**Kick-off: four-wheel smart car chassis kit**

We rent class sets of small programmable cars to schools. Pupils build them, drive them by Bluetooth, ram them into walls and take them apart again, and our own people repair them between hires. We need a new chassis kit, 5,000 a year, at a works cost of no more than €14 each. The school supplies the controller, radio, sensors and cells.

What it has to do:

- Fit a storage tray 190 x 150 mm without the school's parts, and weigh no more than 250 g.
- Carry 150 g of controller, modules and cells.
- Run on two 14500 lithium cells in series, 7.4 V, at 0.3 to 0.6 m/s on a level floor. Faster cars leave the table.
- Turn round on the spot in a maze lane 250 mm wide.
- Keep 12 mm clear of the floor.
- Stand a hand pressing with 50 N anywhere on the deck.
- Deliver 0.1 N m at each driven wheel when it jams, with no damage to wheel or electronics.
- Supply the controller with 5 V at 0.3 A.

What it has to take:

- An Arduino Uno on its standard holes.
- A cell case with two M3 screws 16.5 mm apart.
- A distance sensor on a stand with a tongue 13 x 3 mm, at the nose.

Classrooms are dry and indoors. Pupils have a screwdriver and a spanner, and nobody solders after the kit leaves the works. Wheels, tyres and motors must be replaceable on the same terms. It must be impossible to plug the battery into the wrong socket. One switch must stop the drives, even while the controller is connected to a computer by USB.

Processes and suppliers are open. Please come back with a layout and an honest list of what still needs testing.

## Design

**Turning in a 250 mm lane**

The lane settles the steering. With a 77 mm wheelbase and a mean lock of 40 degrees, a steered car's outer front wheel runs on a circle of about 335 mm. So nothing steers: the two sides run at different speeds and the tyres scrub.

Driving only one axle would save two motors. But the free pair then holds its end of the car, and the driven pair has to skid round it. With the rear pair driven, the car sweeps a circle of about 237 mm, which leaves only 6 mm a side in the lane. All four wheels are driven.

At the limits of the brief the car weighs 0.4 kg, or 0.98 N a wheel. With rubber at a friction of 0.8, and levers of 38.5 mm for scrub and 57 mm for drive, each wheel needs 0.98 x 0.8 x 38.5/57 x 0.0235 = 0.012 N m. An N20 gearmotor at 100:1 gives 0.034 N m steadily and 0.1 N m stalled. It turns at 150 rpm on 6 V, so about 185 rpm on 7.4 V. On a 47 mm tyre that is 0.46 m/s. A 50:1 box would run at 0.9 m/s and a 200:1 box at 0.23 m/s, both outside the band.

The motors hang under the deck in use. I draw the car motors up, as it lies on the bench. The clamp round each motor reaches 6.9 mm past the axle, so a 47 mm wheel leaves 23.5 - 6.9 = 16.6 mm under the car. A 34 mm wheel would leave 10.1 mm.

**A circuit board that is also the frame**

A plastic plate with a circuit board on spacers would work, but it adds a plate, spacers and screws. The cost aim decides for one FR4 board, 165 x 100 x 1.6 mm, etched, drilled and routed. It fits between the tyres with 1 mm a side. The nose corners have a 31 mm radius: the nose sweeps 98 mm from the pivot, where a square one would sweep 107 mm.

With 50 N in the middle, the bending moment across the car is 25 N x 57 mm = 1,425 N mm. If only the 77 mm between the axles works, less the holes, the stress is about 50 MPa. FR4 stands several times that.

The controller gets three of its four holes. The fourth would fall 4.8 mm from a clamp bolt whose head alone has a 3.5 mm radius. Spare 2.2 and 3.2 mm holes take the school's modules.

The motor driver and the 5 V converter sit on their own small boards, soldered to the chassis on pin headers, so they can be tested first. I choose a switching converter because a linear one would shed (8.4 - 5) x 0.3 = 1 W.

**Jams, and plugs in the wrong place**

Each driver channel feeds the two motors of one side and works with 1 A. A stalled motor takes 0.5 A on 7.4 V, so two just fit; on full cells they take 1.1 A until a fuse trips. Each motor has its own resettable fuse, which holds 0.2 A and trips on a lasting jam. Four stalled motors and the logic draw about 2.4 A, within the 3 A of switch and battery socket.

The motor sockets and the 5 V outlet are JST XH. The battery socket is a latching JST XA, whose plug mates with none of them. The slide switch cuts the battery, and a diode ahead of the converter keeps USB power from reaching the motors. Fuses and diode aren't in the model yet.

**Holding a rounded motor on a flat board**

A bracket on the gearbox face would need M1.6 screws behind the wheel. Instead the motor's flat lies on the board and an ABS bridge with two ears holds it down. Ribs under the roof touch the can while the feet are still 0.15 mm off the board, and the nuts draw them down. A groove traps the gearbox's rear plate, so the motor can't slide when a wheel is pushed on. Two 1.9 mm pegs in 2 mm holes, 15.2 mm apart, square the clamp to within 0.4 degrees.

If one wheel takes the whole 50 N, the motor levers over the gearbox's middle plate, the last one on the board, and pulls on the clamp with 50 x 11/6.8 = 81 N. That is little for two M4 screws, but the clamp's roof has yet to be worked out for it. Outside the gearbox the 3 mm shaft sees about 100 MPa, which suits steel. Inside is the weak link: the middle plate takes 50 x 6/5.3 = 57 N, which bends the shaft's 1.5 mm neck behind the output gear with 57 x 2.7 = 154 N mm, or about 460 MPa. Only a hardened shaft stands that with any margin, so the gearmotor is ordered with one of 900 MPa yield, nearly twice as much.

**A wheel that comes off by hand**

A one-piece wheel is cheaper, but its D bore wears each time the wheel is changed, and then the whole wheel is scrap. I split off the hub plate, 31 mm long, held to the rim by two M4 screws. A spigot carries its bore through the rim, so it covers the shaft's full 8 mm flat and the wheel's mid-plane lies within the grip. At 0.1 N m the flat sees 100/0.745 = 134 N on 1.1 x 8 mm, or 15 MPa on average. A bore only as deep as the plate would see 48 MPa, more than ABS stands.

Two small crush ribs hold the wheel. By hand sum it goes on with about 30 N.

The natural rubber tyre wraps the 38 mm rim in a channel moulded 1.2 mm small, and needs no glue.

**Making and building it**

Clamp, rim and hub plate are injection moulded in ABS and the tyre is compression moulded. One tool of each kind serves all four corners, which makes 20,000 pieces a year and pays for simple moulds. All 16 screws outside the gearmotors are M4 x 10 with 7 mm nuts, so one screwdriver and one spanner build the kit.

The works solders the boards, five threaded spacers and the motor leads. The pupil then:

1. puts each motor in its clamp and the clamp on its pegs;
2. holds a nut on each ear and drives the screw from the electronics side;
3. stretches the tyre over the rim, bolts on the hub plate and presses the wheel on;
4. passes the leads through the board and plugs them in.

The leads are 150 mm long. Their two holes are 8.5 mm, because the plug's flange measures 8.4 mm across its diagonal.

**Against the memo**

- **Tray:** met, 165 x 131 mm over the screw ends.
- **Mass:** met, about 198 g.
- **150 g payload:** met, with nearly three times the torque that a pivot needs.
- **Speed:** met on paper, 0.46 m/s unloaded and 0.30 at the full steady torque.
- **Lane:** met, a 195 mm circle without the sensor.
- **Floor clearance:** met, 16.6 mm.
- **50 N hand:** not yet shown. The hardened shaft stands it on paper, 900 MPa against 460, and is to be tested, pressing beside each wheel. A soft shaft would miss it, and the sharp corner at the gear, which the sum leaves out, needs a radius. The board is safe, but the shaft's neck inside the gearbox and the clamp's roof are the doubts. The hardening may raise the gearmotor's price. Pressed beyond an axle, the car tips onto the end of the board; whether you can take that is still to be asked.
- **0.1 N m jam:** met on paper for the hub, with 30 MPa at the flat's edge where ABS stands about 40. The motor gives just 0.1 N m on 7.4 V, before losses in driver and fuse, so a slightly stronger one is needed, and a driver for more than 1.1 A a channel. Fuse timing and gear life under repeated stalls are to be tested.
- **5 V at 0.3 A:** met on paper, rated 0.5 A; to be tested on low cells.
- **Controller:** met in part, with two screws, on three spacers that lift it over the 2.6 mm heads of the clamp screws. The spacer nearest the tail only carries it: the controller's pin sockets begin 3.6 - 1.3 = 2.3 mm from the middle of that hole, and an M3 head needs 2.75 mm. That end can lift when a USB cable is tugged, so it still needs a clip.
- **Sensor stand:** met, with a 15.5 x 3.2 mm slot.
- **Cell case:** met on paper. The outer hole lies over the rear left motor, where no nut fits, and with nuts one screw would have to hold the case. So five threaded M3 spacers are soldered to the board at the works. Four take both its screws and the controller's two from above, and the fifth only carries the controller. They are 6 mm high and clear the clamp screws' heads. The screws are M3 x 8 at most: spacer and board give them 6 + 1.6 = 7.6 mm before they would meet the motor. How much tightening the spacers stand is to be tested, and so is a hand on the end of the case, which levers on their solder.
- **Dry classrooms:** met; this allows the open gearboxes.
- **Ramming walls:** not shown. What a front tyre passes to the shaft's neck at 0.46 m/s has to be worked out.
- **Battery plug:** met for the sockets, if the school's cell case comes with the XA plug, which must be agreed. It may also go onto the bare signal pins, so they need a shroud.
- **One switch:** met on paper, to be tested with USB connected.
- **No soldering, two hand tools:** met, with M3 screws to JIS B 1111, whose cross fits the same screwdriver as the M4. The kit doesn't hold these four screws yet, and those that come with a cell case may have a smaller cross. The controller has to come off before the rear right motor and the cell case before the rear left. M3 nuts would need a smaller spanner there; the soldered spacers need none.
- **€14:** not costed. The board as frame, the shared mouldings and the single screw size serve it.

Some weak spots stay open. A motor plug also fits the 5 V outlet, which needs another type of socket. The lead loops are untied and can snag, so they need a clip. The rear clamps' screws lie under the controller and cell case, which must come off first. A hard sideways shove on a loaded corner can draw a wheel off, so it needs a catch that a hand can free. The same shove can bend the shaft's neck, which must become thicker. The crush ribs lose grip with use, so hub plates belong in the spares box.

The kit must be costed with the hard shaft, the soldered spacers, the four M3 screws and the other changes named above against the €14.

design.py (build123d, millimetres) builds the pieces and their assembly, and ends with product, the parts list, where each made piece names the folder of its shop programs. Its other words: bodies: what moves as one, the first standing still; joins: how the copies of a body hold; joints: a tree, each at 0 in the pose drawn; holds_by: the pair that keeps a setting, or hand, or load; couples: gears, screws, belts and cables; rolls: how it runs on the floor; cables: drawn only; order: each copy with the way it comes from, and how far; show: about six seconds of the product at work; along: threaded on before the wire is fixed; in_place: wound, tied or threaded where it sits; carries: the load of its use; yearly: how many are made in a year; spec: the ratings, loads, sizes and flows of such a product; drives: what moves each axis; tools: tool points with their payload; unit: two parts of one bought reducer or screw. Part 1 of 2:

FILE: design.py
"""Four-wheel a circuit board as chassis, four N20 gearmotors, four 47 mm wheels. It stands motors up, nose to -x."""

from math import acos, atan2, cos, degrees, pi, radians, sin, tan

from build123d import *


# Axles
TYRE_D = 47
AXLE_Z = TYRE_D / 2
FRONT_X = -25.3
WHEELBASE = 77
REAR_X = FRONT_X + WHEELBASE
TRACK = 114
CORNERS = {"front right": (FRONT_X, -1), "rear right": (REAR_X, -1), "front left": (FRONT_X, 1), "rear left": (REAR_X, 1)}
WHEEL_TURN = {"front right": 313.5, "rear right": 107, "front left": 18.5, "rear left": 3.5}  # of the bolt line, seen from outside
TYRE_FLIP = {"front right": 180, "rear right": 0, "front left": 0, "rear left": 180}  # the tread points either way

# Chassis board, seen from its parts side: +y is the car's right
BOARD_L, BOARD_W, BOARD_T = 165, 100, 1.6
TAIL_X, NOSE_R, TAIL_R = 83.3, 31, 4
SLOT_X, SLOT_L, SLOT_W = -77.7, 15.5, 3.2  # takes the ranger's stand
LEAD_HOLE_X, LEAD_HOLE_Y, LEAD_HOLE_D = -11, 5, 8.5  # an XHP-2 plug passes
M4_HOLE, M3_HOLE, M2_HOLE = 4.3, 3.2, 2.2
M3_PAIRS = [(79.5, 46), (-55, 46), (-72.3, 7.3)]  # on both sides
M2_PAIRS = [(-75.7, 10), (-75.7, 19.5), (-63.5, 19), (-43.5, 19), (-38, 9), (-38, 27.5), (-18, 9), (-18, 27.5)]
UNO_Y = 43.1  # the controller's edge; its end lies at the tail
UNO_HOLES = [(66.04, 7.62), (66.04, 35.56), (15.24, 50.8)]  # Arduino Uno R3 pattern
CASE_HOLES = [(50, -22), (50, -38.5)]  # for the battery case; the outer spacer clears the clamp's peg hole
SPACERS_AT = [*CASE_HOLES, *[(TAIL_X - x, UNO_Y - y) for x, y in UNO_HOLES]]
SPACER_D, SPACER_H, SPACER_THREAD = 5, 6, 3  # slim, as a pin of the controller lies 3.6 from one of its holes
M3_SINGLES = [(77.3, 1.3), (77.3, 15.3), *SPACERS_AT]
M2_SINGLES = [(-63.5, 0), (-43.5, 0), (42.5, -2), (42.5, 18), (79.7, -2), (79.7, 18)]

# Parts on the chassis board: x, y, turn
PITCH = 2.54
PIN, PIN_HOLE, PIN_TAIL = 0.64, 1.0, 3
PAD_D, SWITCH_PAD_D, SOLDER_H, SOLDER_TOP = 1.8, 2.8, 1.1, 0.6  # a joint's cone narrows to this share of its pad
BAR_H = 2.54  # of a header's plastic bar
PIN_GRIP = 0.04  # of a housing on its pins and of a socket on its plug
MOTOR_SOCKET_X, MOTOR_SOCKET_NEAR, MOTOR_SOCKET_FAR = -10.2, 15.1, 24.2
MOTOR_SOCKETS = {name: (MOTOR_SOCKET_X, -side * (MOTOR_SOCKET_FAR if x == FRONT_X else MOTOR_SOCKET_NEAR), 180) for name, (x, side) in CORNERS.items()}
POWER_SOCKET_X, POWER_SOCKET_Y = 7.5, 43.3
BATTERY_SOCKET = (POWER_SOCKET_X, -POWER_SOCKET_Y, 90)
LOGIC_SOCKET = (POWER_SOCKET_X, POWER_SOCKET_Y, 90)
SOCKETS = [*MOTOR_SOCKETS.values(), LOGIC_SOCKET]
SWITCH_AT = (-1.1, -41.9, 90)
CAPACITOR_AT = (-7.4, -33.1, 180)
SIGNAL_AT, SIGNAL_PINS = (4.4, 25.5, 90), 6
SPARE_AT, SPARE_PINS = (-1.1, POWER_SOCKET_Y, 90), 4  # two empty rows of pads
DRIVER_AT, DRIVER_W, DRIVER_L, DRIVER_ROWS, DRIVER_PINS = (4.7, 0, 0), 18.5, 20.8, 6 * PITCH, 8  # outline
REGULATOR_AT, REGULATOR_W, REGULATOR_L, REGULATOR_PAIRS, REGULATOR_ROWS = (5.8, -23.5, 0), 17, 22, 10.9, 18.6  # outline
MODULE_T, MODULE_R = 1.6, 0.5
MODULE_PIN_H, SIGNAL_PIN_H, SOCKET_PIN_H = BAR_H + PIN_TAIL, BAR_H + 6, 6.5  # above the board

# JST XH socket and plug
XH_PITCH, XH_L, XH_W, XH_H = 2.5, 7.4, 5.75, 7
XH_FRONT, XH_WALL, XH_FLOOR, XH_SLOT = 2.35, 0.8, 2, 1
XH_MATED, XH_FLANGE, XH_FLANGE_L, XH_CONTACT, XH_CONTACT_H = 9.8, 0.8, 7.3, 1.8, 6.5  # the plug

# JST XA battery socket, at the same pitch: the cells' latched plug, XAP-02V-1, mates with none of the XH sockets
XA_L, XA_W, XA_H, XA_WALL = 7.5, 6.4, 7.6, 0.7
XA_LUG_W, XA_LUG_OUT, XA_LUG_H = 2, 0.8, 2  # the latch rides down its ramp

# Slide switch and bulk capacitor
SWITCH_L, SWITCH_W, SWITCH_H, SWITCH_PITCH = 12.7, 6.9, 8, 4.7  # body
SWITCH_PIN_W, SWITCH_PIN_T, SWITCH_HOLE = 1.2, 0.4, 1.6
SLIDER_L, SLIDER_W, SLIDER_H, SLIDER_SUNK, SWITCH_TRAVEL = 4, 3, 4, 1, 4
CAPACITOR_D, CAPACITOR_H, CAPACITOR_PITCH, CAPACITOR_LEAD, CAPACITOR_HOLE = 6.3, 7, 2.5, 0.5, 0.8

# N20 gearmotor: z along the shaft, 0 at the gearbox's face
MOTOR_W, MOTOR_H, GEARBOX_L, CAN_L, CAP_T = 12, 10, 9, 14, 1
MOTOR_FACE = 51  # from the car's middle
SHAFT_D, SHAFT_FLAT, SHAFT_L, FLAT_L = 3, 2.5, 10, 8
BOSS_D, BOSS_H, FACE_HOLES, FACE_THREAD = 4, 0.8, 9, 1.6  # N20 mounting face
PLATE_T, PLATE_R, MID_PLATE_Z, MID_PLATE_T = 0.8, 0.5, -5.6, 0.6
POST_X, POST_Y, POST_D = 4.5, 3.75, 2
CAN_END = -GEARBOX_L - CAN_L
CAN_WALL, CAN_FACE_T, CAN_SLOT_L, CAN_SLOT_W, CAN_SLOTS = 0.4, 0.8, 4.5, 0.6, 4
CAP_BOSS_D, CAP_BOSS_H, CAP_SPIGOT = 4.6, 1, 1.5
CAP_KEY_W, CRIMP_W, CRIMP_L, DIMPLE_D, DIMPLE_Z = 2, 2, 0.6, 1.2, -10.2
TERMINAL_X, TERMINAL_W, TERMINAL_T, TERMINAL_L, SOLDER_D = 3.8, 1.5, 0.3, 2.5, 2.4
TAG_FROM = 2.6  # tinned plates either side of the cap's boss
RUN = 0.04  # play of the gearmotor's journals
SPINDLE_D, BUSH_D, BUSH_L, JOURNAL_D, GEAR_PIN_D = 1, 3, 1.2, 1.2, 0.8
CORE_D, CORE_Z, CORE_L, CORE_HUB_D, POLE_W, SHOE_T, POLE_GAP = 7.6, -19, 7, 2.2, 1.2, 0.6, 1.2
COIL_FROM, COIL_TO, COIL_T = 1.4, 2.8, 0.6
MAGNET_BORE, MAGNET_L, MAGNET_H = 8.1, 8.5, 7
COMMUTATOR_D, BRUSH_T, BRUSH_W = 2, 0.15, 0.8
CAN_SCREW_Y, CAN_SCREW_D, CAN_SCREW_HEAD_D, CAN_SCREW_HEAD_H = 3.3, 1.6, 2.6, 0.7

# Spur train, 99.8:1: module, pinion teeth, wheel teeth and profile shift of the four fast stages and of the last
FAST = (0.15, 12, 30, 0.25)
LAST = (0.2, 9, 23, 0.35)
STAGES = [FAST, FAST, FAST, FAST, LAST]
PRESSURE_ANGLE, BACKLASH = 20, 0.02
FAST_SPAN, LAST_SPAN = (module * (pinion + wheel) / 2 for module, pinion, wheel, _ in (FAST, LAST))
PIN_A_TURN = -11
PIN_B_TURN = PIN_A_TURN + degrees(acos(LAST_SPAN / 2 / FAST_SPAN))
PIN_A = (FAST_SPAN * cos(radians(PIN_A_TURN)), FAST_SPAN * sin(radians(PIN_A_TURN)))
PIN_B = (LAST_SPAN * cos(radians(PIN_B_TURN)), LAST_SPAN * sin(radians(PIN_B_TURN)))
ARBORS = [(0, 0), PIN_A, PIN_B, PIN_A, PIN_B, (0, 0)]  # rotor, four compound gears, output
MOTOR_PINION_Z, OUTPUT_GEAR_Z = (-8.1, -7), (-2.6, -0.85)
GEAR_Z = [(-8.15, -7.3, -5.65), (-6.9, -6.2, -3.9), (-4.95, -4.2, -2.9), (-3.85, -3, -0.85)]  # wheel from, wheel to, pinion to

# Motor clamp: y along the shaft, 0 at its inboard end
CLAMP_FROM = 30  # from the car's middle
CLAMP_W, CLAMP_L, CLAMP_H, CLAMP_EDGE_R = 15, 14, 11.7, 0.6
CLAMP_ROOF, CLAMP_CORNER_R = 1.5, 1.5
CLAMP_PLAY = 0.2  # beside the motor and in the groove
CLAMP_RIB_W, CLAMP_RIBS = 1, 5.5
CLAMP_SQUEEZE = 0.15  # resting on the can, its feet stand so far off the board; the nuts draw them down
CLAMP_KEY = 0.4  # ribs in front of the gearbox's rear plate
CLAMP_STOP_R, CLAMP_STOP_L = 4, 1  # gussets behind that plate take the push that fits a wheel
CLAMP_FLARE, CLAMP_RAMP, CLAMP_MOUTH = 0.5, 2, 0.3  # ramps lead that plate into its groove, and a chamfer the motor into the tunnel
GUIDE_Y, GUIDE_GRIP = (2, 9.5), 0.04  # ribs on both walls square the can and keep it in the clamp while it is fitted
PEGS, PEG_HOLE, PEG_PLAY, PEG_L = 15.2, 2, 0.1, 1.5  # two pegs square the clamp on the board, within 0.4 degrees
EAR_HOLES, EAR_Y, EAR_R, EAR_ROOT, EAR_T, EAR_BLEND = 26, 9.2, 4.2, 9.2, 2, 0.6
DRAFT = 1

# Wheel: z outward, 0 in the tyre's middle
TYRE_W, TYRE_BORE = 12, 33.4
TYRE_STRETCH = 1.2  # the channel is drawn as moulded, smaller than the rim, and the outside as fitted
TREAD_DEPTH, TREAD_PITCHES, CROWN_W, SHOULDER_DROP, SHOULDER_IN = 1.1, 30, 8, 0.6, 0.2
TREAD_ROWS = [(0.25, 2.7, 3.1, 1.5, -1.5), (3.2, 6, 3.4, -1.4, 0.9)]  # from z, to z, block length, its middle at either z
RIM_D, RIM_W = 38, 8.4  # under the tyre
RIM_BORE, RIM_LIP_R, HEAD_ROOM_D = 31.4, 0.7, 32.6
WEB_T, DISC_D, DISC_H, RIM_HOLE, RIM_HOLE_R = 3, 20, 0.7, 7, 0.6
SPOKES, SPOKE_ANGLE, SPOKE_EDGE_R = 4, 46, 0.5
BOLT_CIRCLE, BOLT_HOLE = 25, 4.2
HUB_L, HUB_W, HUB_TIP_W, HUB_T = 31, 15.8, 5, 2.8
HUB_SIDE_R, HUB_TIP_R, HUB_EDGE_R = 5, 2.6, 0.4
HUB_PLAY, HUB_RECESS, LEAD_IN = 0.25, 0.8, 0.4
BORE_PLAY, BOSS_GAP = 0.1, 0.5  # round the shaft, and from the gearbox's boss
# The bore is clear all along. Half way up the shaft's flat, two crush ribs press it on the bore's flat: the wheel goes on with
# about 30 N, and with 20 to 35 N if the moulding strays by 0.05; skidding asks 2 N
HUB_GRIP, GRIP_R, GRIP_L, GRIP_RAMP, GRIP_ANGLE = 0.1, 0.2, 1.2, 0.8, 45
GEARBOX_Z = MOTOR_FACE - TRACK / 2 - WEB_T / 2  # the gearbox's face, from the hub plate's seat
GRIP_TO = GEARBOX_Z + SHAFT_L - (FLAT_L - GRIP_L) / 2
RELIEF_W, RELIEF_TO = 1, 2.3

# M4 screws (JIS B 1111 pan head) and nuts (ISO 4032), tightened to 0.3 N m; a nylon patch on the thread locks the nut
SCREW_D, SCREW_L, SCREW_PITCH, HEAD_D, HEAD_H = 4, 10, 0.7, 7, 2.6
CROSS_L, CROSS_W, CROSS_DEPTH = 4.2, 0.9, 2
NUT_AF, NUT_H, NUT_TURN = 7, 3.2, 15

# Motor leads, 150 long: each arches from its terminal to its side's hole and passes it; the rest lies in a flat loop on the parts side.
# The half turn into the plug is its lowest point, 2 mm over the floor; in use that side is on top.
LEAD_D, LEAD_BEND = 1.4, 4.3
LEAD_SWING = {FRONT_X: 20, REAR_X: 45}  # of that half turn, toward the nose
LEAD_ARCHES = {
    ("front right", "red"): [(-21.5, -19, 24.5), (-20, -13, 25.5), (-16.5, -9.5, 24.8), (-13.5, -7.3, 21.5), (-12.5, -6.5, 17.7), (-15, -6.2, 11.5)],
    ("front right", "black"): [(-29, -19.5, 23.5), (-26, -13.5, 24), (-20, -8.5, 23.5), (-15, -5.5, 21.5), (-13, -4.5, 17.7), (-15, -4, 13)],
    ("rear right", "red"): [(53.5, -16.5, 24.5), (45.5, -9.5, 25.5), (33, -4, 26.5), (17, -2, 27), (2, -3.5, 26.5), (-8, -5.5, 23), (-10.5, -5.8, 17.7), (-12, -7, 11)],
    ("rear right", "black"): [(47, -17, 24), (41, -10, 24), (31, -4, 24.5), (17, -1.5, 25.3), (2, -3, 24.5), (-7.5, -3.8, 21.8), (-10.5, -4, 17.7), (-12, -5, 10)],
    ("front left", "red"): [(-28.5, 19, 24), (-24.5, 11.5, 24.5), (-19, 6, 24.5), (-14.7, 3.7, 21.8), (-13, 3.7, 17.7), (-15.5, 3, 11.5)],
    ("front left", "black"): [(-21, 19, 23.5), (-19, 12.5, 24), (-16, 8.5, 23.5), (-13.5, 6, 21), (-12.7, 5.3, 17.7), (-15, 5.3, 13)],
    ("rear left", "red"): [(47.5, 17, 24), (42, 8.5, 24.5), (30, 4.5, 25), (15, 3, 25.5), (1, 2.5, 24.5), (-7.5, 3.5, 22), (-10.5, 4.3, 17.7), (-12, 6.5, 11)],
    ("rear left", "black"): [(54, 20.5, 23), (48, 17.5, 22), (35, 15.5, 23), (20, 12, 24), (6, 6, 23), (-3, 1.5, 22.5), (-8.5, 1.8, 20.8), (-11, 2.8, 17.7), (-12, 4.5, 10)],
}
LEAD_LOOPS = {  # of the left side, which the right mirrors
    (FRONT_X, "red"): [(-23, 3, 9.5), (-36, 5, 9.5), (-44, 19, 9), (-38, 36, 8), (-27, 44.5, 7.5), (-19, 44, 9)],
    (FRONT_X, "black"): [(-23, 4.5, 12), (-38, 4, 12.5), (-50, 18, 12.5), (-45, 34, 11.5), (-32, 42, 11), (-21, 42, 11.5)],
    (REAR_X, "red"): [(-19, 9.5, 8.5), (-26.5, 12, 9.5), (-31, 20, 11.5), (-26, 27, 12.5)],
    (REAR_X, "black"): [(-19, 7, 6.5), (-27, 9, 6.5), (-33, 16, 7.5), (-29, 24.5, 9.5)],
}

UP = (Align.CENTER, Align.CENTER, Align.MIN)
DOWN = (Align.CENTER, Align.CENTER, Align.MAX)


def on_board(place, z=0):
    x, y, turn = place
    return Location((x, y, z), (0, 0, turn))


def pin_row(place, count, pitch, aside=0):
    """The pins of one row of a part, from its own -x to +x."""
    spots = [(on_board(place) * Pos((k - (count - 1) / 2) * pitch, aside)).position for k in range(count)]
    return [(spot.X, spot.Y) for spot in spots]


def driver_headers(x=0, y=0):
    """The motor row, then the signal row."""
    return [(x + side * DRIVER_ROWS / 2, y, -90) for side in (-1, 1)]


def regulator_headers(x=0, y=0):
    """In minus, in plus, out minus, out plus."""
    return [(x + side * REGULATOR_PAIRS / 2, y + end * REGULATOR_ROWS / 2, 0) for end in (-1, 1) for side in (-1, 1)]


def mounting_holes():
    """The chassis board's unplated holes, by diameter."""
    both = lambda spots: [(x, side * y) for x, y in spots for side in (-1, 1)]
    return {
        LEAD_HOLE_D: both([(LEAD_HOLE_X, LEAD_HOLE_Y)]),
        M4_HOLE: both([(x + way * EAR_HOLES / 2, CLAMP_FROM + EAR_Y) for x in (FRONT_X, REAR_X) for way in (-1, 1)]),
        PEG_HOLE: both([(x + way * PEGS / 2, CLAMP_FROM + EAR_Y) for x in (FRONT_X, REAR_X) for way in (-1, 1)]),
        M3_HOLE: both(M3_PAIRS) + M3_SINGLES,
        M2_HOLE: both(M2_PAIRS) + M2_SINGLES,
    }


def make_chassis_board():
    rows = [
        *[pin_row(place, 2, XH_PITCH) for place in (*SOCKETS, BATTERY_SOCKET)],
        *[pin_row(place, DRIVER_PINS, PITCH) for place in driver_headers(*DRIVER_AT[:2])],
        *[pin_row(place, 2, PITCH) for place in regulator_headers(*REGULATOR_AT[:2])],
        *[pin_row(SPARE_AT, SPARE_PINS, PITCH, side * PITCH / 2) for side in (-1, 1)],
        pin_row(SIGNAL_AT, SIGNAL_PINS, PITCH),
    ]
    plated = {PIN_HOLE: sum(rows, []), SWITCH_HOLE: pin_row(SWITCH_AT, 3, SWITCH_PITCH), CAPACITOR_HOLE: pin_row(CAPACITOR_AT, 2, CAPACITOR_PITCH)}
    with BuildPart() as board:
        with BuildSketch() as outline:
            with Locations((TAIL_X, 0)):
                Rectangle(BOARD_L, BOARD_W, align=(Align.MAX, Align.CENTER))
            fillet(outline.vertices().group_by(Axis.X)[0], NOSE_R)
            fillet(outline.vertices().group_by(Axis.X)[-1], TAIL_R)
            with Locations((SLOT_X, 0)):
                SlotOverall(SLOT_L, SLOT_W, rotation=90, mode=Mode.SUBTRACT)
        extrude(amount=BOARD_T)
        for diameter, spots in (mounting_holes() | plated).items():
            with Locations(*spots):
                Hole(diameter / 2)
    return board.part


def module_board(width, length, headers, pins):
    with BuildPart() as board:
        with BuildSketch():
            RectangleRounded(width, length, MODULE_R)
        extrude(amount=MODULE_T)
        with Locations(*[spot for place in headers for spot in pin_row(place, pins, PITCH)]):
            Hole(PIN_HOLE / 2)
    return board.part


def make_driver_board():
    return module_board(DRIVER_W, DRIVER_L, driver_headers(), DRIVER_PINS)


def make_regulator_board():
    return module_board(REGULATOR_W, REGULATOR_L, regulator_headers(), 2)


def clamp_room():
    """The tunnel that the motor lies in; it runs out past both ends of the clamp."""
    high, slope = CLAMP_H - CLAMP_ROOF, tan(radians(DRAFT))
    wide = MOTOR_W + CLAMP_PLAY + 2 * high * slope
    plate_from = MOTOR_FACE - GEARBOX_L - CLAMP_FROM
    stop_from = plate_from - CLAMP_PLAY - CLAMP_STOP_L
    with BuildPart() as groove:  # for the gearbox's rear plate
        with BuildSketch(Plane.YZ):
            rear = lambda z: plate_from - CLAMP_PLAY / 2 - (high - z) * slope
            front = lambda z: plate_from + PLATE_T + CLAMP_PLAY / 2 + (high - z) * slope
            gusset = high - CLAMP_STOP_R
            Polygon((front(0) + CLAMP_FLARE, 0), (front(CLAMP_RAMP), CLAMP_RAMP), (front(high), high), (rear(high), high),
                    (rear(gusset + CLAMP_RAMP), gusset + CLAMP_RAMP), (rear(gusset) - CLAMP_FLARE, gusset), (rear(0) - CLAMP_FLARE, 0), align=None)
        extrude(amount=wide / 2, both=True)
        with BuildSketch(Plane.XZ):
            Trapezoid(wide, high, 90 - DRAFT, align=(Align.CENTER, Align.MIN))
        extrude(amount=-CLAMP_L, mode=Mode.INTERSECT)
    with BuildPart() as room:
        for length, corner in ((stop_from, CLAMP_CORNER_R), (plate_from + PLATE_T / 2, CLAMP_STOP_R)):  # round the can, then between the gussets
            with BuildSketch(Plane.XZ.offset(1)) as tunnel:
                Trapezoid(wide, high, 90 - DRAFT, align=(Align.CENTER, Align.MIN))
                fillet(tunnel.vertices().group_by(Axis.Y)[-1], corner)
            extrude(amount=-length - 1)
        add(groove.part)
        with BuildSketch():  # between the key ribs
            with Locations((0, plate_from + PLATE_T / 2)):
                Rectangle(wide - CLAMP_PLAY - 2 * CLAMP_KEY, CLAMP_L - plate_from + 1, align=(Align.CENTER, Align.MIN))
        extrude(amount=high, taper=DRAFT)
        with Locations((0, stop_from, MOTOR_H - CLAMP_SQUEEZE)), GridLocations(CLAMP_RIBS, 0, 2, 1):  # roof ribs press on the can
            Box(CLAMP_RIB_W, CLAMP_L, CLAMP_ROOF, align=(Align.CENTER, Align.MAX, Align.MIN), mode=Mode.SUBTRACT)
        for y in GUIDE_Y:
            with BuildSketch(Plane.XZ.offset(-y)):
                Rectangle(CLAMP_W, high, align=(Align.CENTER, Align.MIN))
                Trapezoid(MOTOR_W - 2 * GUIDE_GRIP + MOTOR_H * slope, high, 90 - DRAFT, align=(Align.CENTER, Align.MIN), mode=Mode.SUBTRACT)
            extrude(amount=CLAMP_RIB_W / 2, both=True, mode=Mode.SUBTRACT)
        with BuildSketch(Plane.XZ.offset(1)):  # the mouth's chamfer
            Trapezoid(wide + 2 * CLAMP_MOUTH, CLAMP_RAMP, 45, align=(Align.CENTER, Align.MIN))
        extrude(amount=-CLAMP_L - 2)
    return room.part


def clamp_blank():
    with BuildPart() as blank:
        with BuildSketch():
            Rectangle(CLAMP_W, CLAMP_L, align=(Align.CENTER, Align.MIN))
        extrude(amount=CLAMP_H, taper=DRAFT)
        fillet(blank.edges().filter_by(Axis.Y).group_by(Axis.Z)[-1], CLAMP_EDGE_R)
        with BuildSketch(Plane.XY.shift_origin((0, EAR_Y, 0))):  # ears
            with BuildLine():
                Polyline((EAR_HOLES / 2, EAR_R), (CLAMP_W / 2 - 1, EAR_ROOT / 2), (-CLAMP_W / 2 + 1, EAR_ROOT / 2), (-EAR_HOLES / 2, EAR_R))
                ThreePointArc((EAR_HOLES / 2, EAR_R), (EAR_HOLES / 2 + EAR_R, 0), (EAR_HOLES / 2, -EAR_R))
                Polyline((EAR_HOLES / 2, -EAR_R), (CLAMP_W / 2 - 1, -EAR_ROOT / 2), (-CLAMP_W / 2 + 1, -EAR_ROOT / 2), (-EAR_HOLES / 2, -EAR_R))
                ThreePointArc((-EAR_HOLES / 2, EAR_R), (-EAR_HOLES / 2 - EAR_R, 0), (-EAR_HOLES / 2, -EAR_R))
            make_face()
        extrude(amount=EAR_T)
        fillet(blank.edges().filter_by(Axis.Y).filter_by_position(Axis.Z, EAR_T - 0.1, EAR_T + 0.1), EAR_BLEND)
    return blank.part


def make_motor_clamp():
    with BuildPart() as clamp:
        add(clamp_blank())
        add(clamp_room(), mode=Mode.SUBTRACT)
        with Locations((0, EAR_Y)), GridLocations(EAR_HOLES, 0, 2, 1):
            Hole(M4_HOLE / 2)
        with Locations((0, EAR_Y)), GridLocations(PEGS, 0, 2, 1):
            Cylinder((PEG_HOLE - PEG_PLAY) / 2, PEG_L, align=DOWN)
        chamfer(clamp.edges().group_by(Axis.Z)[0], LEAD_IN)
    return clamp.part


def make_rim():
    back, lip, slope = -WEB_T / 2, RIM_W / 2, tan(radians(DRAFT))
    front, rear = (lip - back) * slope, (lip + back) * slope  # draft each way from the web's inboard face
    outer, bore, room = RIM_D / 2, RIM_BORE / 2, HEAD_ROOM_D / 2
    with BuildPart() as disc:
        with Locations((0, 0, back)):
            Cone(DISC_D / 2, DISC_D / 2 - (WEB_T + DISC_H) * slope, WEB_T + DISC_H, align=UP)
        fillet(disc.edges().group_by(Axis.Z)[-1], DISC_H - 0.1)
    with BuildPart() as spoke:
        with BuildSketch(Plane.XY.offset(back)):
            flare = RIM_D * tan(radians(SPOKE_ANGLE / 2))
            Polygon((0, 0), (RIM_D, -flare), (RIM_D, flare), align=None)
            Circle((room + outer) / 2, mode=Mode.INTERSECT)
            Circle(DISC_D / 4, mode=Mode.SUBTRACT)
        extrude(amount=WEB_T)
        fillet(spoke.edges().filter_by(GeomType.LINE).group_by(Axis.Z)[-1], SPOKE_EDGE_R)
    with BuildPart() as rim:
        with BuildSketch(Plane.XZ) as section:  # the ring steps back inboard, round the screw heads
            Polygon((outer, back), (outer - front, lip), (bore + front, lip), (bore, back), (room, back), (room + rear, -lip), (outer - rear, -lip), align=None)
            fillet(section.vertices().filter_by(lambda v: abs(v.Y) > lip - 0.1), RIM_LIP_R)
        revolve(axis=Axis.Z)
        add(disc.part)
        with PolarLocations(0, SPOKES):
            add(spoke.part)
        with PolarLocations(BOLT_CIRCLE / 2, SPOKES):
            Hole(BOLT_HOLE / 2)
        with BuildSketch(Plane.XY.offset(back)):  # square pilot hole for the hub plate, its corners toward the spokes
            RectangleRounded(RIM_HOLE, RIM_HOLE, RIM_HOLE_R, rotation=45)
        extrude(amount=WEB_T + DISC_H, taper=-DRAFT, mode=Mode.SUBTRACT)
        chamfer(rim.faces().filter_by(Plane.XY).sort_by_distance((0, 0, WEB_T + DISC_H))[0].inner_wires()[0].edges(), LEAD_IN)
    return rim.part


def make_hub_plate():
    """Its bolts lie along x; z = 0 is the face that seats on the spokes."""
    spigot, slope = (RIM_HOLE - HUB_PLAY) / 2, tan(radians(DRAFT))
    nose, shoulder = GEARBOX_Z + BOSS_H + BOSS_GAP, GEARBOX_Z + SHAFT_L - FLAT_L
    bore = (SHAFT_D + BORE_PLAY) / 2
    with BuildPart() as hub:
        with BuildSketch() as diamond:
            Polygon((HUB_L / 2, -HUB_TIP_W / 2), (HUB_L / 2, HUB_TIP_W / 2), (0, HUB_W / 2), (-HUB_L / 2, HUB_TIP_W / 2), (-HUB_L / 2, -HUB_TIP_W / 2), (0, -HUB_W / 2), align=None)
            fillet(diamond.vertices().filter_by(lambda v: abs(v.X) < 1), HUB_SIDE_R)
            fillet(diamond.vertices().filter_by(lambda v: abs(v.X) > HUB_L / 2 - 0.1), HUB_TIP_R)
        extrude(amount=HUB_T)
        fillet(hub.edges().group_by(Axis.Z)[-1], HUB_EDGE_R)
        Cone(DISC_D / 2 + HUB_PLAY, DISC_D / 2, HUB_RECESS, align=UP, mode=Mode.SUBTRACT)  # clears the rim's disc
        with Locations((0, 0, nose)):  # the spigot centres the rim and covers the whole flat of the shaft
            Cone(spigot + (nose + WEB_T) * slope, spigot + (WEB_T + HUB_RECESS) * slope, HUB_RECESS - nose, align=UP)
        chamfer(hub.edges().group_by(Axis.Z)[0], LEAD_IN)
        with BuildSketch(Plane.XZ):  # bore for the 3 mm N20 shaft, with its mouth
            Polygon((0, nose), (bore + LEAD_IN, nose), (bore, shoulder), (bore, HUB_T), (0, HUB_T), align=None)
        revolve(axis=Axis.Z, mode=Mode.SUBTRACT)
        with Locations((SHAFT_D / 2 - SHAFT_FLAT, 0, shoulder)):  # its flat stops on the end of the shaft's
            Box(SHAFT_D / 3, SHAFT_D, HUB_T - shoulder, align=(Align.MAX, Align.CENTER, Align.MIN))
        with Locations((0, 0, nose)):  # the relief slot leaves the spigot a closed ring, which carries the torque
            Box(RELIEF_TO, RELIEF_W, HUB_T - nose, align=(Align.MIN, Align.CENTER, Align.MIN), mode=Mode.SUBTRACT)
        with Locations((0, 0, GRIP_TO - GRIP_L)), PolarLocations(SHAFT_D / 2 - HUB_GRIP + GRIP_R, 2, -GRIP_ANGLE, 2 * GRIP_ANGLE, endpoint=True):
            Cylinder(GRIP_R, GRIP_L, align=UP)
            Cone(0, GRIP_R, GRIP_RAMP, align=DOWN)
        with GridLocations(BOLT_CIRCLE, 0, 2, 1):
            Hole(BOLT_HOLE / 2)
    return hub.part


def tyre_room():
    """The channel inside the tyre, and its opening."""
    with BuildPart() as room:
        Cylinder((RIM_D - TYRE_STRETCH) / 2, RIM_W)
        fillet(room.edges().filter_by(GeomType.CIRCLE), RIM_LIP_R)
        Cylinder(TYRE_BORE / 2, TYRE_W)
    return room.part


def make_tyre():
    crown, base, half = TYRE_D / 2, TYRE_D / 2 - TREAD_DEPTH, TYRE_W / 2
    with BuildPart() as envelope:  # the tread's surface, with round shoulders
        with BuildSketch(Plane.XZ):
            with BuildLine():
                edge, shoulder = half - SHOULDER_IN, crown - SHOULDER_DROP
                Polyline((shoulder, edge), (base - 1, edge), (base - 1, -edge), (shoulder, -edge))
                TangentArc((crown, CROWN_W / 2), (shoulder, edge), tangent=(0, 1))
                TangentArc((crown, -CROWN_W / 2), (shoulder, -edge), tangent=(0, -1))
                Line((crown, -CROWN_W / 2), (crown, CROWN_W / 2))
            make_face()
        revolve(axis=Axis.Z)
    with BuildPart() as pitch:  # four slanted blocks in a zigzag
        with BuildSketch(Plane.YZ.offset(base - 0.6)):
            for z0, z1, length, u0, u1 in TREAD_ROWS:
                Polygon((u0 - length / 2, z0), (u0 + length / 2, z0), (u1 + length / 2, z1), (u1 - length / 2, z1), align=None)
            mirror(about=Plane.XZ)
        extrude(amount=2 * TREAD_DEPTH)
        add(envelope.part, mode=Mode.INTERSECT)
    with BuildPart() as tyre:
        Cylinder(base, TYRE_W)
        add(tyre_room(), mode=Mode.SUBTRACT)
        fillet(tyre.edges().filter_by(GeomType.CIRCLE).filter_by(lambda e: abs(e.radius - TYRE_BORE / 2) < 0.1 and abs(e.arc_center.Z) > half - 0.1), LEAD_IN)
        with PolarLocations(0, TREAD_PITCHES):
            add(pitch.part)
    return tyre.part


def make_screw():
    with BuildPart() as screw:
        Cylinder(HEAD_D / 2, HEAD_H, align=UP)
        fillet(screw.edges().group_by(Axis.Z)[-1], 0.6 * HEAD_H)
        Cylinder(SCREW_D / 2, SCREW_L, align=DOWN)
        chamfer(screw.edges().group_by(Axis.Z)[0], 0.6 * SCREW_PITCH)
        for plane in (Plane.XZ, Plane.YZ):  # cross recess
            with BuildSketch(plane):
                Polygon((-CROSS_L / 2, HEAD_H), (-CROSS_W, HEAD_H - CROSS_DEPTH), (CROSS_W, HEAD_H - CROSS_DEPTH), (CROSS_L / 2, HEAD_H), align=None)
            extrude(amount=CROSS_W / 2, both=True, mode=Mode.SUBTRACT)
    return screw.part


def make_nut():
    with BuildPart() as nut:
        with BuildSketch(Plane.XZ):
            drop = tan(radians(30))
            Polygon((SCREW_D / 2, 0), (NUT_AF / 2, 0), (NUT_AF / 2 + 1, drop), (NUT_AF / 2 + 1, NUT_H - drop), (NUT_AF / 2, NUT_H), (SCREW_D / 2, NUT_H), align=None)
        revolve(axis=Axis.Z)
        with BuildSketch():
            RegularPolygon(NUT_AF / 2, 6, major_radius=False)
        extrude(amount=NUT_H, mode=Mode.INTERSECT)
    return nut.part


def gear_outline(module, teeth, shift):
    """Involute teeth, the first on +x."""
    # each flank is one arc
    alpha, pitch = radians(PRESSURE_ANGLE), module * teeth / 2
    base, root, tip = pitch * cos(alpha), pitch + module * (shift - 1.25), pitch + module * (shift + 1)
    involute = lambda angle: tan(angle) - angle
    half = lambda r: degrees((module * (pi / 2 + 2 * shift * tan(alpha)) - BACKLASH) / (2 * pitch) + involute(alpha) - involute(acos(min(base / r, 1))))
    point = lambda r, side, k: Vector(r, 0).rotate(Axis.Z, 360 * k / teeth + side * half(r))
    middle = (max(base, root) + tip) / 2
    with BuildSketch(mode=Mode.PRIVATE) as outline:
        edges = []
        for k in range(teeth):
            edges += [Edge.make_three_point_arc(*[point(r, side, k) for r in (root, middle, tip)]) for side in (-1, 1)]
            edges += [Edge.make_line(point(tip, -1, k), point(tip, 1, k)), Edge.make_line(point(root, 1, k), point(root, -1, k + 1))]
        add(Face(Wire(edges)))
    return outline.sketch


def pinion_outline(stage):
    module, pinion, _, shift = stage
    return gear_outline(module, pinion, shift)


def wheel_outline(stage):
    module, _, wheel, shift = stage
    return gear_outline(module, wheel, -shift)


def can_outline(inset=0):
    with BuildSketch(mode=Mode.PRIVATE) as outline:
        Circle(MOTOR_W / 2 - inset)
        Rectangle(MOTOR_W + 1, MOTOR_H - 2 * inset, mode=Mode.INTERSECT)
    return outline.sketch


def crimp_outline():
    """Two tabs of the can's wall, which hold the cap."""
    with BuildSketch(mode=Mode.PRIVATE) as outline:
        Circle(MOTOR_W / 2)
        Circle(MOTOR_W / 2 - CAN_WALL, mode=Mode.SUBTRACT)
        Rectangle(MOTOR_W + 1, CRIMP_W, mode=Mode.INTERSECT)
    return outline.sketch


def make_gearbox_frame():
    with BuildPart() as frame:
        for z, thick in ((-GEARBOX_L, PLATE_T), (MID_PLATE_Z, MID_PLATE_T), (-PLATE_T, PLATE_T)):
            with BuildSketch(Plane.XY.offset(z)):
                RectangleRounded(MOTOR_W, MOTOR_H, PLATE_R)
            extrude(amount=thick)
        with Locations((*PIN_B, MID_PLATE_Z)):  # the second pinion passes the middle plate
            Box(MOTOR_H / 4, MOTOR_H / 4, MID_PLATE_T, align=UP, mode=Mode.SUBTRACT)
            Box(MOTOR_H / 4, MOTOR_H, MID_PLATE_T, align=(Align.CENTER, Align.MIN, Align.MIN), mode=Mode.SUBTRACT)
        with Locations((POST_X, -POST_Y), (-POST_X, POST_Y)):
            Cylinder(POST_D / 2, GEARBOX_L, align=DOWN)
        with Locations((*PIN_B, -GEARBOX_L)):  # collar under the second gear
            Cylinder(GEAR_PIN_D, GEAR_Z[1][0] + GEARBOX_L - RUN, align=UP)
        Cylinder(BOSS_D / 2, BOSS_H, align=UP)
        Cylinder((SHAFT_D + RUN) / 2, 2 * PLATE_T, mode=Mode.SUBTRACT)
        Hole((JOURNAL_D + RUN) / 2)
        with GridLocations(FACE_HOLES, 0, 2, 1):
            Cylinder(FACE_THREAD / 2, PLATE_T, align=DOWN, mode=Mode.SUBTRACT)
        with Locations(PIN_A, PIN_B):
            Hole(GEAR_PIN_D / 2)
        with Locations((0, 0, -GEARBOX_L)):
            Cylinder(BUSH_D / 2, PLATE_T, align=UP, mode=Mode.SUBTRACT)
            with GridLocations(0, 2 * CAN_SCREW_Y, 1, 2):
                Cylinder(CAN_SCREW_D / 2, PLATE_T, align=UP, mode=Mode.SUBTRACT)
    return frame.part


def make_gear_pin():
    with BuildPart() as pin:
        Cylinder(GEAR_PIN_D / 2, GEARBOX_L, align=DOWN)
    return pin.part


def make_gear(k):
    """Compound gear k of four: the wheel of one stage and the pinion of the next."""
    start, step, end = GEAR_Z[k]
    with BuildPart() as gear:
        extrude(Pos(0, 0, start) * wheel_outline(STAGES[k]), step - start, dir=(0, 0, 1))
        extrude(Pos(0, 0, step) * pinion_outline(STAGES[k + 1]), end - step, dir=(0, 0, 1))
        with Locations((0, 0, step)):
            Hole((GEAR_PIN_D + RUN) / 2)
    return gear.part


def make_output_shaft():
    start, end = OUTPUT_GEAR_Z
    with BuildPart() as shaft:
        with Locations((0, 0, end)):
            Cylinder(SHAFT_D / 2, SHAFT_L - end, align=UP)
        chamfer(shaft.edges().group_by(Axis.Z)[-1], LEAD_IN / 2)
        with Locations((SHAFT_D / 2 - SHAFT_FLAT, 0, SHAFT_L - FLAT_L)):
            Box(SHAFT_D, SHAFT_D, SHAFT_L, align=(Align.MAX, Align.CENTER, Align.MIN), mode=Mode.SUBTRACT)
        extrude(Pos(0, 0, start) * wheel_outline(LAST), end - start, dir=(0, 0, 1))
        with Locations((0, 0, MID_PLATE_Z)):
            Cylinder(JOURNAL_D / 2, start - MID_PLATE_Z, align=UP)
        with Locations((0, 0, MID_PLATE_Z + MID_PLATE_T + RUN)):  # shoulder on the middle plate
            Cylinder(JOURNAL_D / 2 + 0.15, start - MID_PLATE_Z - MID_PLATE_T, align=UP)
    return shaft.part


def make_motor_can():
    with BuildPart() as can:
        extrude(Pos(0, 0, CAN_END) * can_outline(), CAN_L)
        fillet(can.edges().group_by(Axis.Z)[-1], CAN_WALL)
        extrude(Pos(0, 0, CAN_END) * can_outline(CAN_WALL), CAN_L - CAN_FACE_T, mode=Mode.SUBTRACT)
        with Locations((0, 0, -GEARBOX_L)):
            Hole(BUSH_D / 2)
            with GridLocations(0, 2 * CAN_SCREW_Y, 1, 2):
                Hole(CAN_SCREW_D / 2)
        for side in (-1, 1):  # pressed slots keep the magnets apart
            with BuildSketch(Plane.XZ.offset(side * MOTOR_H / 2)):
                with Locations((0, CORE_Z + CORE_L / 2)), GridLocations(CAN_SLOTS, 0, 2, 1):
                    SlotOverall(CAN_SLOT_L, CAN_SLOT_W, rotation=90)
            extrude(amount=CAN_WALL / 2, both=True, mode=Mode.SUBTRACT)
            with BuildSketch(Plane.YZ.offset(side * MOTOR_W / 2)):  # and a dimple stops each of them
                with Locations((0, DIMPLE_Z)):
                    Circle(DIMPLE_D / 2)
            extrude(amount=CAN_WALL / 2, both=True, mode=Mode.SUBTRACT)
        with Locations((0, MOTOR_H / 2, CAN_END)):  # notch for the cap's key
            Box(CAP_KEY_W, CAN_WALL, CAP_SPIGOT, align=(Align.CENTER, Align.MAX, Align.MIN), mode=Mode.SUBTRACT)
        extrude(Pos(0, 0, CAN_END - CRIMP_L) * crimp_outline(), CRIMP_L)
    return can.part


def make_magnet():
    with BuildPart() as magnet:
        with BuildSketch(Plane.XY.offset(CORE_Z + (CORE_L - MAGNET_L) / 2)):
            Circle(MOTOR_W / 2 - CAN_WALL)
            Circle(MAGNET_BORE / 2, mode=Mode.SUBTRACT)
            Rectangle(MOTOR_W, MAGNET_H, align=(Align.MIN, Align.CENTER), mode=Mode.INTERSECT)
        extrude(amount=MAGNET_L)
    return magnet.part


def make_rotor_bush():
    with BuildPart() as bush:
        Cylinder(BUSH_D / 2, BUSH_L)
        Hole((SPINDLE_D + RUN) / 2)
    return bush.part


def make_can_screw():
    with BuildPart() as screw:
        Cylinder(CAN_SCREW_HEAD_D / 2, CAN_SCREW_HEAD_H, align=UP)
        Cylinder(CAN_SCREW_D / 2, PLATE_T + CAN_FACE_T, align=DOWN)
        with Locations((0, 0, CAN_SCREW_HEAD_H)):
            Box(CAN_SCREW_HEAD_D, CAN_WALL, CAN_SCREW_HEAD_H, mode=Mode.SUBTRACT)
    return screw.part


def make_brush():
    """A leaf on the commutator, in one with its terminal and the solder on it."""
    with BuildPart() as brush:
        with Locations((TERMINAL_X, 0, CAN_END + BRUSH_W + BRUSH_T)):
            Box(TERMINAL_T, TERMINAL_W, BRUSH_W + BRUSH_T + CAP_T + TERMINAL_L, align=DOWN)
        with BuildSketch(Plane.XY.offset(CAN_END + BRUSH_T)):
            with BuildLine():
                Polyline((TERMINAL_X, TERMINAL_W / 4), (COMMUTATOR_D, (COMMUTATOR_D + BRUSH_T) / 2), (-COMMUTATOR_D / 4, (COMMUTATOR_D + BRUSH_T) / 2))
                offset(amount=BRUSH_T / 2)
            make_face()
        extrude(amount=BRUSH_W)
        with BuildSketch(Plane.XY.offset(CAN_END - CAP_T)):
            add(can_outline(CAN_WALL))
            with Locations((TAG_FROM, 0)):
                Rectangle(MOTOR_W, MOTOR_W, align=(Align.MIN, Align.CENTER), mode=Mode.INTERSECT)
        extrude(amount=-TERMINAL_T)
        with Locations((TERMINAL_X, 0, CAN_END - CAP_T - TERMINAL_L + SOLDER_D / 2 - 0.05)):
            Sphere(SOLDER_D / 2)
    return brush.part


def make_end_cap():
    with BuildPart() as cap:
        extrude(Pos(0, 0, CAN_END - CAP_T) * can_outline(), CAP_T)
        extrude(Pos(0, 0, CAN_END) * can_outline(CAN_WALL), CAP_SPIGOT)
        extrude(Pos(0, 0, CAN_END) * can_outline(2.5 * CAN_WALL), CAP_SPIGOT, mode=Mode.SUBTRACT)
        extrude(Pos(0, 0, CAN_END - CAP_T) * crimp_outline(), CAP_T, mode=Mode.SUBTRACT)
        with Locations((0, MOTOR_H / 2, CAN_END)):  # key
            Box(CAP_KEY_W, CAN_WALL, CAP_SPIGOT, align=(Align.CENTER, Align.MAX, Align.MIN))
        with Locations((0, 0, CAN_END - CAP_T)):
            Cylinder(CAP_BOSS_D / 2, CAP_BOSS_H, align=DOWN)
        with Locations((0, 0, CAN_END)):
            Cylinder(BUSH_D / 2, BUSH_L, align=DOWN, mode=Mode.SUBTRACT)
            Hole(JOURNAL_D / 2 + 0.1)
            with GridLocations(2 * TERMINAL_X, 0, 2, 1):
                Box(TERMINAL_T, TERMINAL_W, CAP_T, align=DOWN, mode=Mode.SUBTRACT)
    return cap.part


def make_rotor():
    """Spindle, three-pole core and pinion."""
    start, end = MOTOR_PINION_Z
    with BuildPart() as rotor:
        with BuildSketch(Plane.XY.offset(CORE_Z)):
            Circle(CORE_D / 2)
            Circle(CORE_D / 2 - SHOE_T, mode=Mode.SUBTRACT)
            with PolarLocations(CORE_D / 2, 3, start_angle=60):
                Rectangle(3 * SHOE_T, POLE_GAP, mode=Mode.SUBTRACT)
            with PolarLocations(0, 3):
                Rectangle((CORE_D - SHOE_T) / 2, POLE_W, align=(Align.MIN, Align.CENTER))
            Circle(CORE_HUB_D / 2)
        extrude(amount=CORE_L)
        with Locations((0, 0, end)):
            Cylinder(SPINDLE_D / 2, end - CAN_END + BUSH_L, align=DOWN)
        with Locations((0, 0, CORE_Z + CORE_L)):  # thrust sleeve
            Cylinder(COMMUTATOR_D / 2, -GEARBOX_L - CAN_FACE_T - CORE_Z - CORE_L - RUN, align=UP)
        extrude(Pos(0, 0, start) * pinion_outline(FAST), end - start, dir=(0, 0, 1))
    return rotor.part


def make_winding():
    """Three coils and the commutator that they end on."""
    with BuildPart() as coil:
        with BuildSketch(Plane.YZ.offset(COIL_FROM)):
            with Locations((0, CORE_Z + CORE_L / 2)):
                RectangleRounded(POLE_W + 2 * COIL_T, CORE_L + 2 * COIL_T, COIL_T)
                Rectangle(POLE_W, CORE_L, mode=Mode.SUBTRACT)
        extrude(amount=COIL_TO - COIL_FROM)
        with Locations((0, 0, CORE_Z - COIL_T)):  # riser
            Box(COIL_TO, COIL_T, COIL_T, align=(Align.MIN, Align.CENTER, Align.CENTER))
    with BuildPart() as winding:
        with PolarLocations(0, 3):
            add(coil.part)
        with Locations((0, 0, CAN_END + RUN)):  # its three segments as one ring
            Cylinder(COMMUTATOR_D / 2, CORE_Z - CAN_END - RUN, align=UP)
            Hole(SPINDLE_D / 2)
    return winding.part


def make_spacer():
    """Threaded M3, soldered over its hole on the parts side."""
    with BuildPart() as spacer:
        Cylinder(SPACER_D / 2, SPACER_H, align=UP)
        Cylinder(SPACER_THREAD / 2, SPACER_H, align=UP, mode=Mode.SUBTRACT)
    return spacer.part


def make_pin(above):
    """A square pin, cropped under the chassis board."""
    with BuildPart() as pin:
        with Locations((0, 0, -PIN_TAIL)):
            Box(PIN, PIN, PIN_TAIL + above, align=UP)
        chamfer([edge for end in (0, -1) for edge in pin.edges().group_by(Axis.Z)[end]], PIN / 4)
    return pin.part


def make_solder_joint(pad, pin_w, pin_t):
    with BuildPart() as joint:
        Cone(pad / 2, SOLDER_TOP * pad / 2, SOLDER_H, align=UP)
        Box(pin_w, pin_t, SOLDER_H, align=UP, mode=Mode.SUBTRACT)
    return joint.part


def make_header_bar(count):
    with BuildPart() as bar:
        with BuildSketch() as section:
            with GridLocations(PITCH, 0, count, 1):
                RegularPolygon(PITCH / 2, 8, major_radius=False, rotation=22.5)
            Rectangle(count * PITCH, PITCH / 2)
            with GridLocations(PITCH, 0, count, 1):
                Rectangle(PIN - PIN_GRIP, PIN - PIN_GRIP, mode=Mode.SUBTRACT)
        extrude(amount=BAR_H)
    return bar.part


def make_socket():
    middle = XH_FRONT - XH_W / 2
    with BuildPart() as socket:
        with Locations((0, middle)):
            Box(XH_L, XH_W, XH_H, align=UP)
        with Locations((0, middle, XH_FLOOR)):
            Box(XH_L - 2 * XH_WALL, XH_W - 2 * XH_WALL, XH_H, align=UP, mode=Mode.SUBTRACT)
        with Locations((0, XH_FRONT - XH_WALL / 2, XH_FLOOR)), GridLocations(XH_PITCH + XH_SLOT, 0, 2, 1):  # keyways
            Box(XH_SLOT, XH_WALL, XH_H, align=UP, mode=Mode.SUBTRACT)
        with Locations((0, XH_FRONT - XH_WALL - XH_SLOT / 2, XH_H / 2)):  # slits let the front wall spring
            Box(XH_L, XH_SLOT, XH_H, align=UP, mode=Mode.SUBTRACT)
        with GridLocations(XH_PITCH, 0, 2, 1):
            Box(PIN - PIN_GRIP, PIN - PIN_GRIP, XH_FLOOR, align=UP, mode=Mode.SUBTRACT)
    return socket.part


def make_battery_socket():
    with BuildPart() as socket:
        Box(XA_L, XA_W, XA_H, align=UP)
        with Locations((0, 0, XH_FLOOR)):
            Box(XA_L - 2 * XA_WALL, XA_W - 2 * XA_WALL, XA_H, align=UP, mode=Mode.SUBTRACT)
        with Locations((0, (XA_W - XA_WALL) / 2, XH_FLOOR)):  # keyway
            Box(XH_SLOT, XA_WALL, XA_H, align=UP, mode=Mode.SUBTRACT)
        with BuildSketch(Plane.YZ):  # lug for the plug's latch, away from the switch
            Polygon((-XA_W / 2, XA_H), (-XA_W / 2 - XA_LUG_OUT, XA_H - XA_LUG_H), (-XA_W / 2, XA_H - XA_LUG_H), align=None)
        extrude(amount=XA_LUG_W / 2, both=True)
        with GridLocations(XH_PITCH, 0, 2, 1):
            Box(PIN - PIN_GRIP, PIN - PIN_GRIP, XH_FLOOR, align=UP, mode=Mode.SUBTRACT)
    return socket.part


def make_plug():
    middle = XH_FRONT - XH_W / 2
    with BuildPart() as plug:
        with Locations((0, middle, XH_FLOOR)):
            Box(XH_L - 2 * XH_WALL, XH_W - 2 * XH_WALL + PIN_GRIP, XH_MATED - XH_FLOOR, align=UP)
        chamfer(plug.edges().group_by(Axis.Z)[0], LEAD_IN)
        with Locations((0, middle, XH_MATED)):
            Box(XH_FLANGE_L, XH_W - 2 * XH_WALL + PIN_GRIP, XH_FLANGE, align=DOWN)
        with Locations((0, XH_FRONT - XH_WALL, XH_FLOOR + LEAD_IN)), GridLocations(XH_PITCH + XH_SLOT, 0, 2, 1):  # keys
            Box(XH_SLOT - 0.2, XH_WALL, XH_MATED - XH_FLOOR - LEAD_IN, align=(Align.CENTER, Align.MIN, Align.MIN))
        with Locations((0, 0, XH_FLOOR)), GridLocations(XH_PITCH, 0, 2, 1):
            Box(XH_CONTACT, XH_CONTACT, XH_MATED, align=UP, mode=Mode.SUBTRACT)
    return plug.part


def make_plug_contact():
    with BuildPart() as contact:
        with Locations((0, 0, XH_FLOOR)):
            Box(XH_CONTACT, XH_CONTACT, XH_CONTACT_H, align=UP)
            Box(PIN, PIN, XH_H - XH_FLOOR, align=UP, mode=Mode.SUBTRACT)  # spring leaves
    return contact.part


def make_switch_body():
    with BuildPart() as body:
        Box(SWITCH_L, SWITCH_W, SWITCH_H, align=UP)
        fillet(body.edges().filter_by(Axis.Z), MODULE_R)
        with Locations((0, 0, SWITCH_H)):
            Box(SLIDER_L + SWITCH_TRAVEL, SLIDER_W + 0.1, SLIDER_SUNK, align=DOWN, mode=Mode.SUBTRACT)
    return body.part


def make_switch_pin():
    with BuildPart() as pin:
        Box(SWITCH_PIN_W, SWITCH_PIN_T, PIN_TAIL, align=DOWN)
    return pin.part


def make_switch_slider():
    """At the off end of its travel."""
    with BuildPart() as slider:
        with Locations((-SWITCH_TRAVEL / 2, 0, SWITCH_H - SLIDER_SUNK)):
            Box(SLIDER_L, SLIDER_W, SLIDER_H + SLIDER_SUNK, align=UP)
        chamfer(slider.edges().group_by(Axis.Z)[-1], LEAD_IN)
    return slider.part


def make_capacitor():
    with BuildPart() as can:
        Cylinder(CAPACITOR_D / 2, CAPACITOR_H, align=UP)
        fillet(can.edges().filter_by(GeomType.CIRCLE), MODULE_R)
    return can.part


def make_capacitor_lead():
    with BuildPart() as wire:
        Cylinder(CAPACITOR_LEAD / 2, PIN_TAIL, align=DOWN)
    return wire.part


DECK_Z = AXLE_Z - MOTOR_H / 2  # the board's motor side
DECK = Location((0, 0, DECK_Z), (180, 0, 0))  # its parts side faces the floor
MODULE_Z = BOARD_T + BAR_H
PINNED = {  # the parts that are soldered to the chassis board: places, pins of each, pitch
    "Driver header": (driver_headers(*DRIVER_AT[:2]), DRIVER_PINS, PITCH),
    "Regulator header": (regulator_headers(*REGULATOR_AT[:2]), 2, PITCH),
    "Signal header": ([SIGNAL_AT], SIGNAL_PINS, PITCH),
    "Socket": (SOCKETS, 2, XH_PITCH),
    "Battery socket": ([BATTERY_SOCKET], 2, XH_PITCH),
    "Capacitor": ([CAPACITOR_AT], 2, CAPACITOR_PITCH),
    "Power switch": ([SWITCH_AT], 3, SWITCH_PITCH),
}
MODULES = {"Driver header": "Driver board-1", "Regulator header": "Regulator board-1"}


def part_at(place, z=BOARD_T):
    return DECK * on_board(place, z)


def pins_at(places, count, pitch):
    return [part_at(place) * Pos((k - (count - 1) / 2) * pitch, 0) for place in places for k in range(count)]


def axle_at(corner, out):
    """On the axle, so far from the car's middle: z points outward, y up."""
    x, side = CORNERS[corner]
    return Pos(x, 0, AXLE_Z) * Rot(0, 0, 90 + 90 * side) * Rot(90, 0, 0) * Pos(0, 0, out)


def clamp_at(corner):
    x, side = CORNERS[corner]
    return Pos(x, side * CLAMP_FROM, DECK_Z + CLAMP_SQUEEZE) * Rot(0, 0, 90 - 90 * side)


def wheel_at(corner):
    return axle_at(corner, TRACK / 2) * Rot(0, 0, WHEEL_TURN[corner])

def arbor_at(corner, k):
    """Arbor k of the train, turned so that its teeth mesh all the way to the output."""
    turn = WHEEL_TURN[corner]
    for stage in range(len(STAGES) - 1, k - 1, -1):
        _, pinion, wheel, _ = STAGES[stage]
        (x0, y0), (x1, y1) = ARBORS[stage + 1], ARBORS[stage]
        line = degrees(atan2(y1 - y0, x1 - x0))
        turn = line + 180 + 180 / pinion - (turn - line) * wheel / pinion
    return axle_at(corner, MOTOR_FACE) * Pos(*ARBORS[k]) * Rot(0, 0, turn % 360)


if __name__ == "__main__":
    clamp, rim, hub, tyre, screw, nut = make_motor_clamp(), make_rim(), make_hub_plate(), make_tyre(), make_screw(), make_nut()
    frame, gear_pin, can_screw, shaft = make_gearbox_frame(), make_gear_pin(), make_can_screw(), make_output_shaft()
    gears = [make_gear(k) for k in range(len(GEAR_Z))]
    can, magnet, bush, cap, brush, rotor, winding = make_motor_can(), make_magnet(), make_rotor_bush(), make_end_cap(), make_brush(), make_rotor(), make_winding()
    socket, socket_pin, plug, contact = make_socket(), make_pin(SOCKET_PIN_H), make_plug(), make_plug_contact()
    long_bar, short_bar, module_pin, signal_pin = make_header_bar(DRIVER_PINS), make_header_bar(2), make_pin(MODULE_PIN_H), make_pin(SIGNAL_PIN_H)
    switch_pin, capacitor_lead, spacer = make_switch_pin(), make_capacitor_lead(), make_spacer()
    joint, switch_joint = make_solder_joint(PAD_D, PIN, PIN), make_solder_joint(SWITCH_PAD_D, SWITCH_PIN_W, SWITCH_PIN_T)
    solder_side = Pos(0, 0, -BOARD_T) * Rot(180, 0, 0)
    motors = [axle_at(corner, MOTOR_FACE) for corner in CORNERS]
    halves = [motor * Rot(0, 0, turn) for motor in motors for turn in (0, 180)]
    ears = [clamp_at(corner) * Pos(way * EAR_HOLES / 2, EAR_Y) for corner in CORNERS for way in (-1, 1)]
    bolts = [wheel_at(corner) * Pos(way * BOLT_CIRCLE / 2, 0) for corner in CORNERS for way in (-1, 1)]
    bush_z = (-GEARBOX_L - CAN_FACE_T + BUSH_L / 2, CAN_END - BUSH_L / 2)
    assembly = Compound(children=[
        DECK * make_chassis_board(),  # Chassis board-1
        part_at(DRIVER_AT, MODULE_Z) * make_driver_board(),  # Driver board-1
        part_at(REGULATOR_AT, MODULE_Z) * make_regulator_board(),  # Regulator board-1
        *[part_at((x, y, 0)) * spacer for x, y in SPACERS_AT],  # Spacer
        *[part_at(place) * long_bar for place in driver_headers(*DRIVER_AT[:2])],  # Driver header
        *[spot * module_pin for spot in pins_at(*PINNED["Driver header"])],  # Driver header pin
        *[part_at(place) * short_bar for place in regulator_headers(*REGULATOR_AT[:2])],  # Regulator header
        *[spot * module_pin for spot in pins_at(*PINNED["Regulator header"])],  # Regulator header pin
        part_at(SIGNAL_AT) * make_header_bar(SIGNAL_PINS),  # Signal header-1
        *[spot * signal_pin for spot in pins_at(*PINNED["Signal header"])],  # Signal header pin
        *[part_at(place) * socket for place in SOCKETS],  # Socket
        *[spot * socket_pin for spot in pins_at(*PINNED["Socket"])],  # Socket pin
        part_at(BATTERY_SOCKET) * make_battery_socket(),  # Battery socket-1
        *[spot * socket_pin for spot in pins_at(*PINNED["Battery socket"])],  # Battery socket pin
        *[part_at(place) * plug for place in MOTOR_SOCKETS.values()],  # Plug
        *[spot * contact for spot in pins_at(MOTOR_SOCKETS.values(), 2, XH_PITCH)],  # Plug contact
        part_at(SWITCH_AT) * make_switch_body(),  # Power switch-1
        *[spot * switch_pin for spot in pins_at(*PINNED["Power switch"])],  # Power switch pin
        part_at(SWITCH_AT) * make_switch_slider(),  # Power switch slider-1
        part_at(CAPACITOR_AT) * make_capacitor(),  # Capacitor-1
        *[spot * capacitor_lead for spot in pins_at(*PINNED["Capacitor"])],  # Capacitor pin
        *[spot * Pos(0, 0, BAR_H + MODULE_T) * joint for part in MODULES for spot in pins_at(*PINNED[part])],  # Solder joint
        *[spot * solder_side * joint for part in PINNED if part != "Power switch" for spot in pins_at(*PINNED[part])],  # Solder joint
        *[spot * solder_side * switch_joint for spot in pins_at(*PINNED["Power switch"])],  # Switch solder joint
        *[motor * can for motor in motors],  # Motor can
        *[half * magnet for half in halves],  # Motor magnet
        *[motor * cap for motor in motors],  # Motor end cap
        *[half * brush for half in halves],  # Motor brush terminal
        *[motor * Pos(0, 0, z) * bush for motor in motors for z in bush_z],  # Rotor bush
        *[arbor_at(corner, 0) * rotor for corner in CORNERS],  # Rotor
        *[arbor_at(corner, 0) * winding for corner in CORNERS],  # Rotor winding
        *[motor * frame for motor in motors],  # Gearbox frame
        *[half * Pos(0, CAN_SCREW_Y, PLATE_T - GEARBOX_L) * can_screw for half in halves],  # Gearbox fastener
        *[motor * Pos(*spot) * gear_pin for motor in motors for spot in (PIN_A, PIN_B)],  # Gear pin
        *[arbor_at(corner, 1) * gears[0] for corner in CORNERS],  # First gear
        *[arbor_at(corner, 2) * gears[1] for corner in CORNERS],  # Second gear
        *[arbor_at(corner, 3) * gears[2] for corner in CORNERS],  # Third gear
        *[arbor_at(corner, 4) * gears[3] for corner in CORNERS],  # Fourth gear
        *[arbor_at(corner, 5) * shaft for corner in CORNERS],  # Output shaft
        *[clamp_at(corner) * clamp for corner in CORNERS],  # Motor clamp
        *[ear * Pos(0, 0, -CLAMP_SQUEEZE - BOARD_T) * Rot(180, 0, 0) * screw for ear in ears],  # Screw
        *[ear * Pos(0, 0, EAR_T) * Rot(0, 0, NUT_TURN) * nut for ear in ears],  # Nut
        *[wheel_at(corner) * rim for corner in CORNERS],  # Rim
        *[wheel_at(corner) * Rot(TYRE_FLIP[corner], 0, 0) * tyre for corner in CORNERS],  # Tyre
        *[wheel_at(corner) * Pos(0, 0, WEB_T / 2) * hub for corner in CORNERS],  # Hub plate
        *[bolt * Pos(0, 0, -WEB_T / 2) * Rot(180, 0, 0) * screw for bolt in bolts],  # Screw
        *[bolt * Pos(0, 0, WEB_T / 2 + HUB_T) * Rot(0, 0, NUT_TURN) * nut for bolt in bolts],  # Nut
    ])


def copies(piece, first, last=None):
    return [f"{piece}-{n}" for n in range(first, (last or first) + 1)]


def bought(name, material, finish, grams):
    return {"bought": name, "material": material, "finish": finish, "grams": grams}


GEARMOTOR = "micro metal gear motor N20, 6 V, 150 rpm, 100:1 spur gearbox, for 3 to 9 V, output shaft hardened to 900 MPa yield"
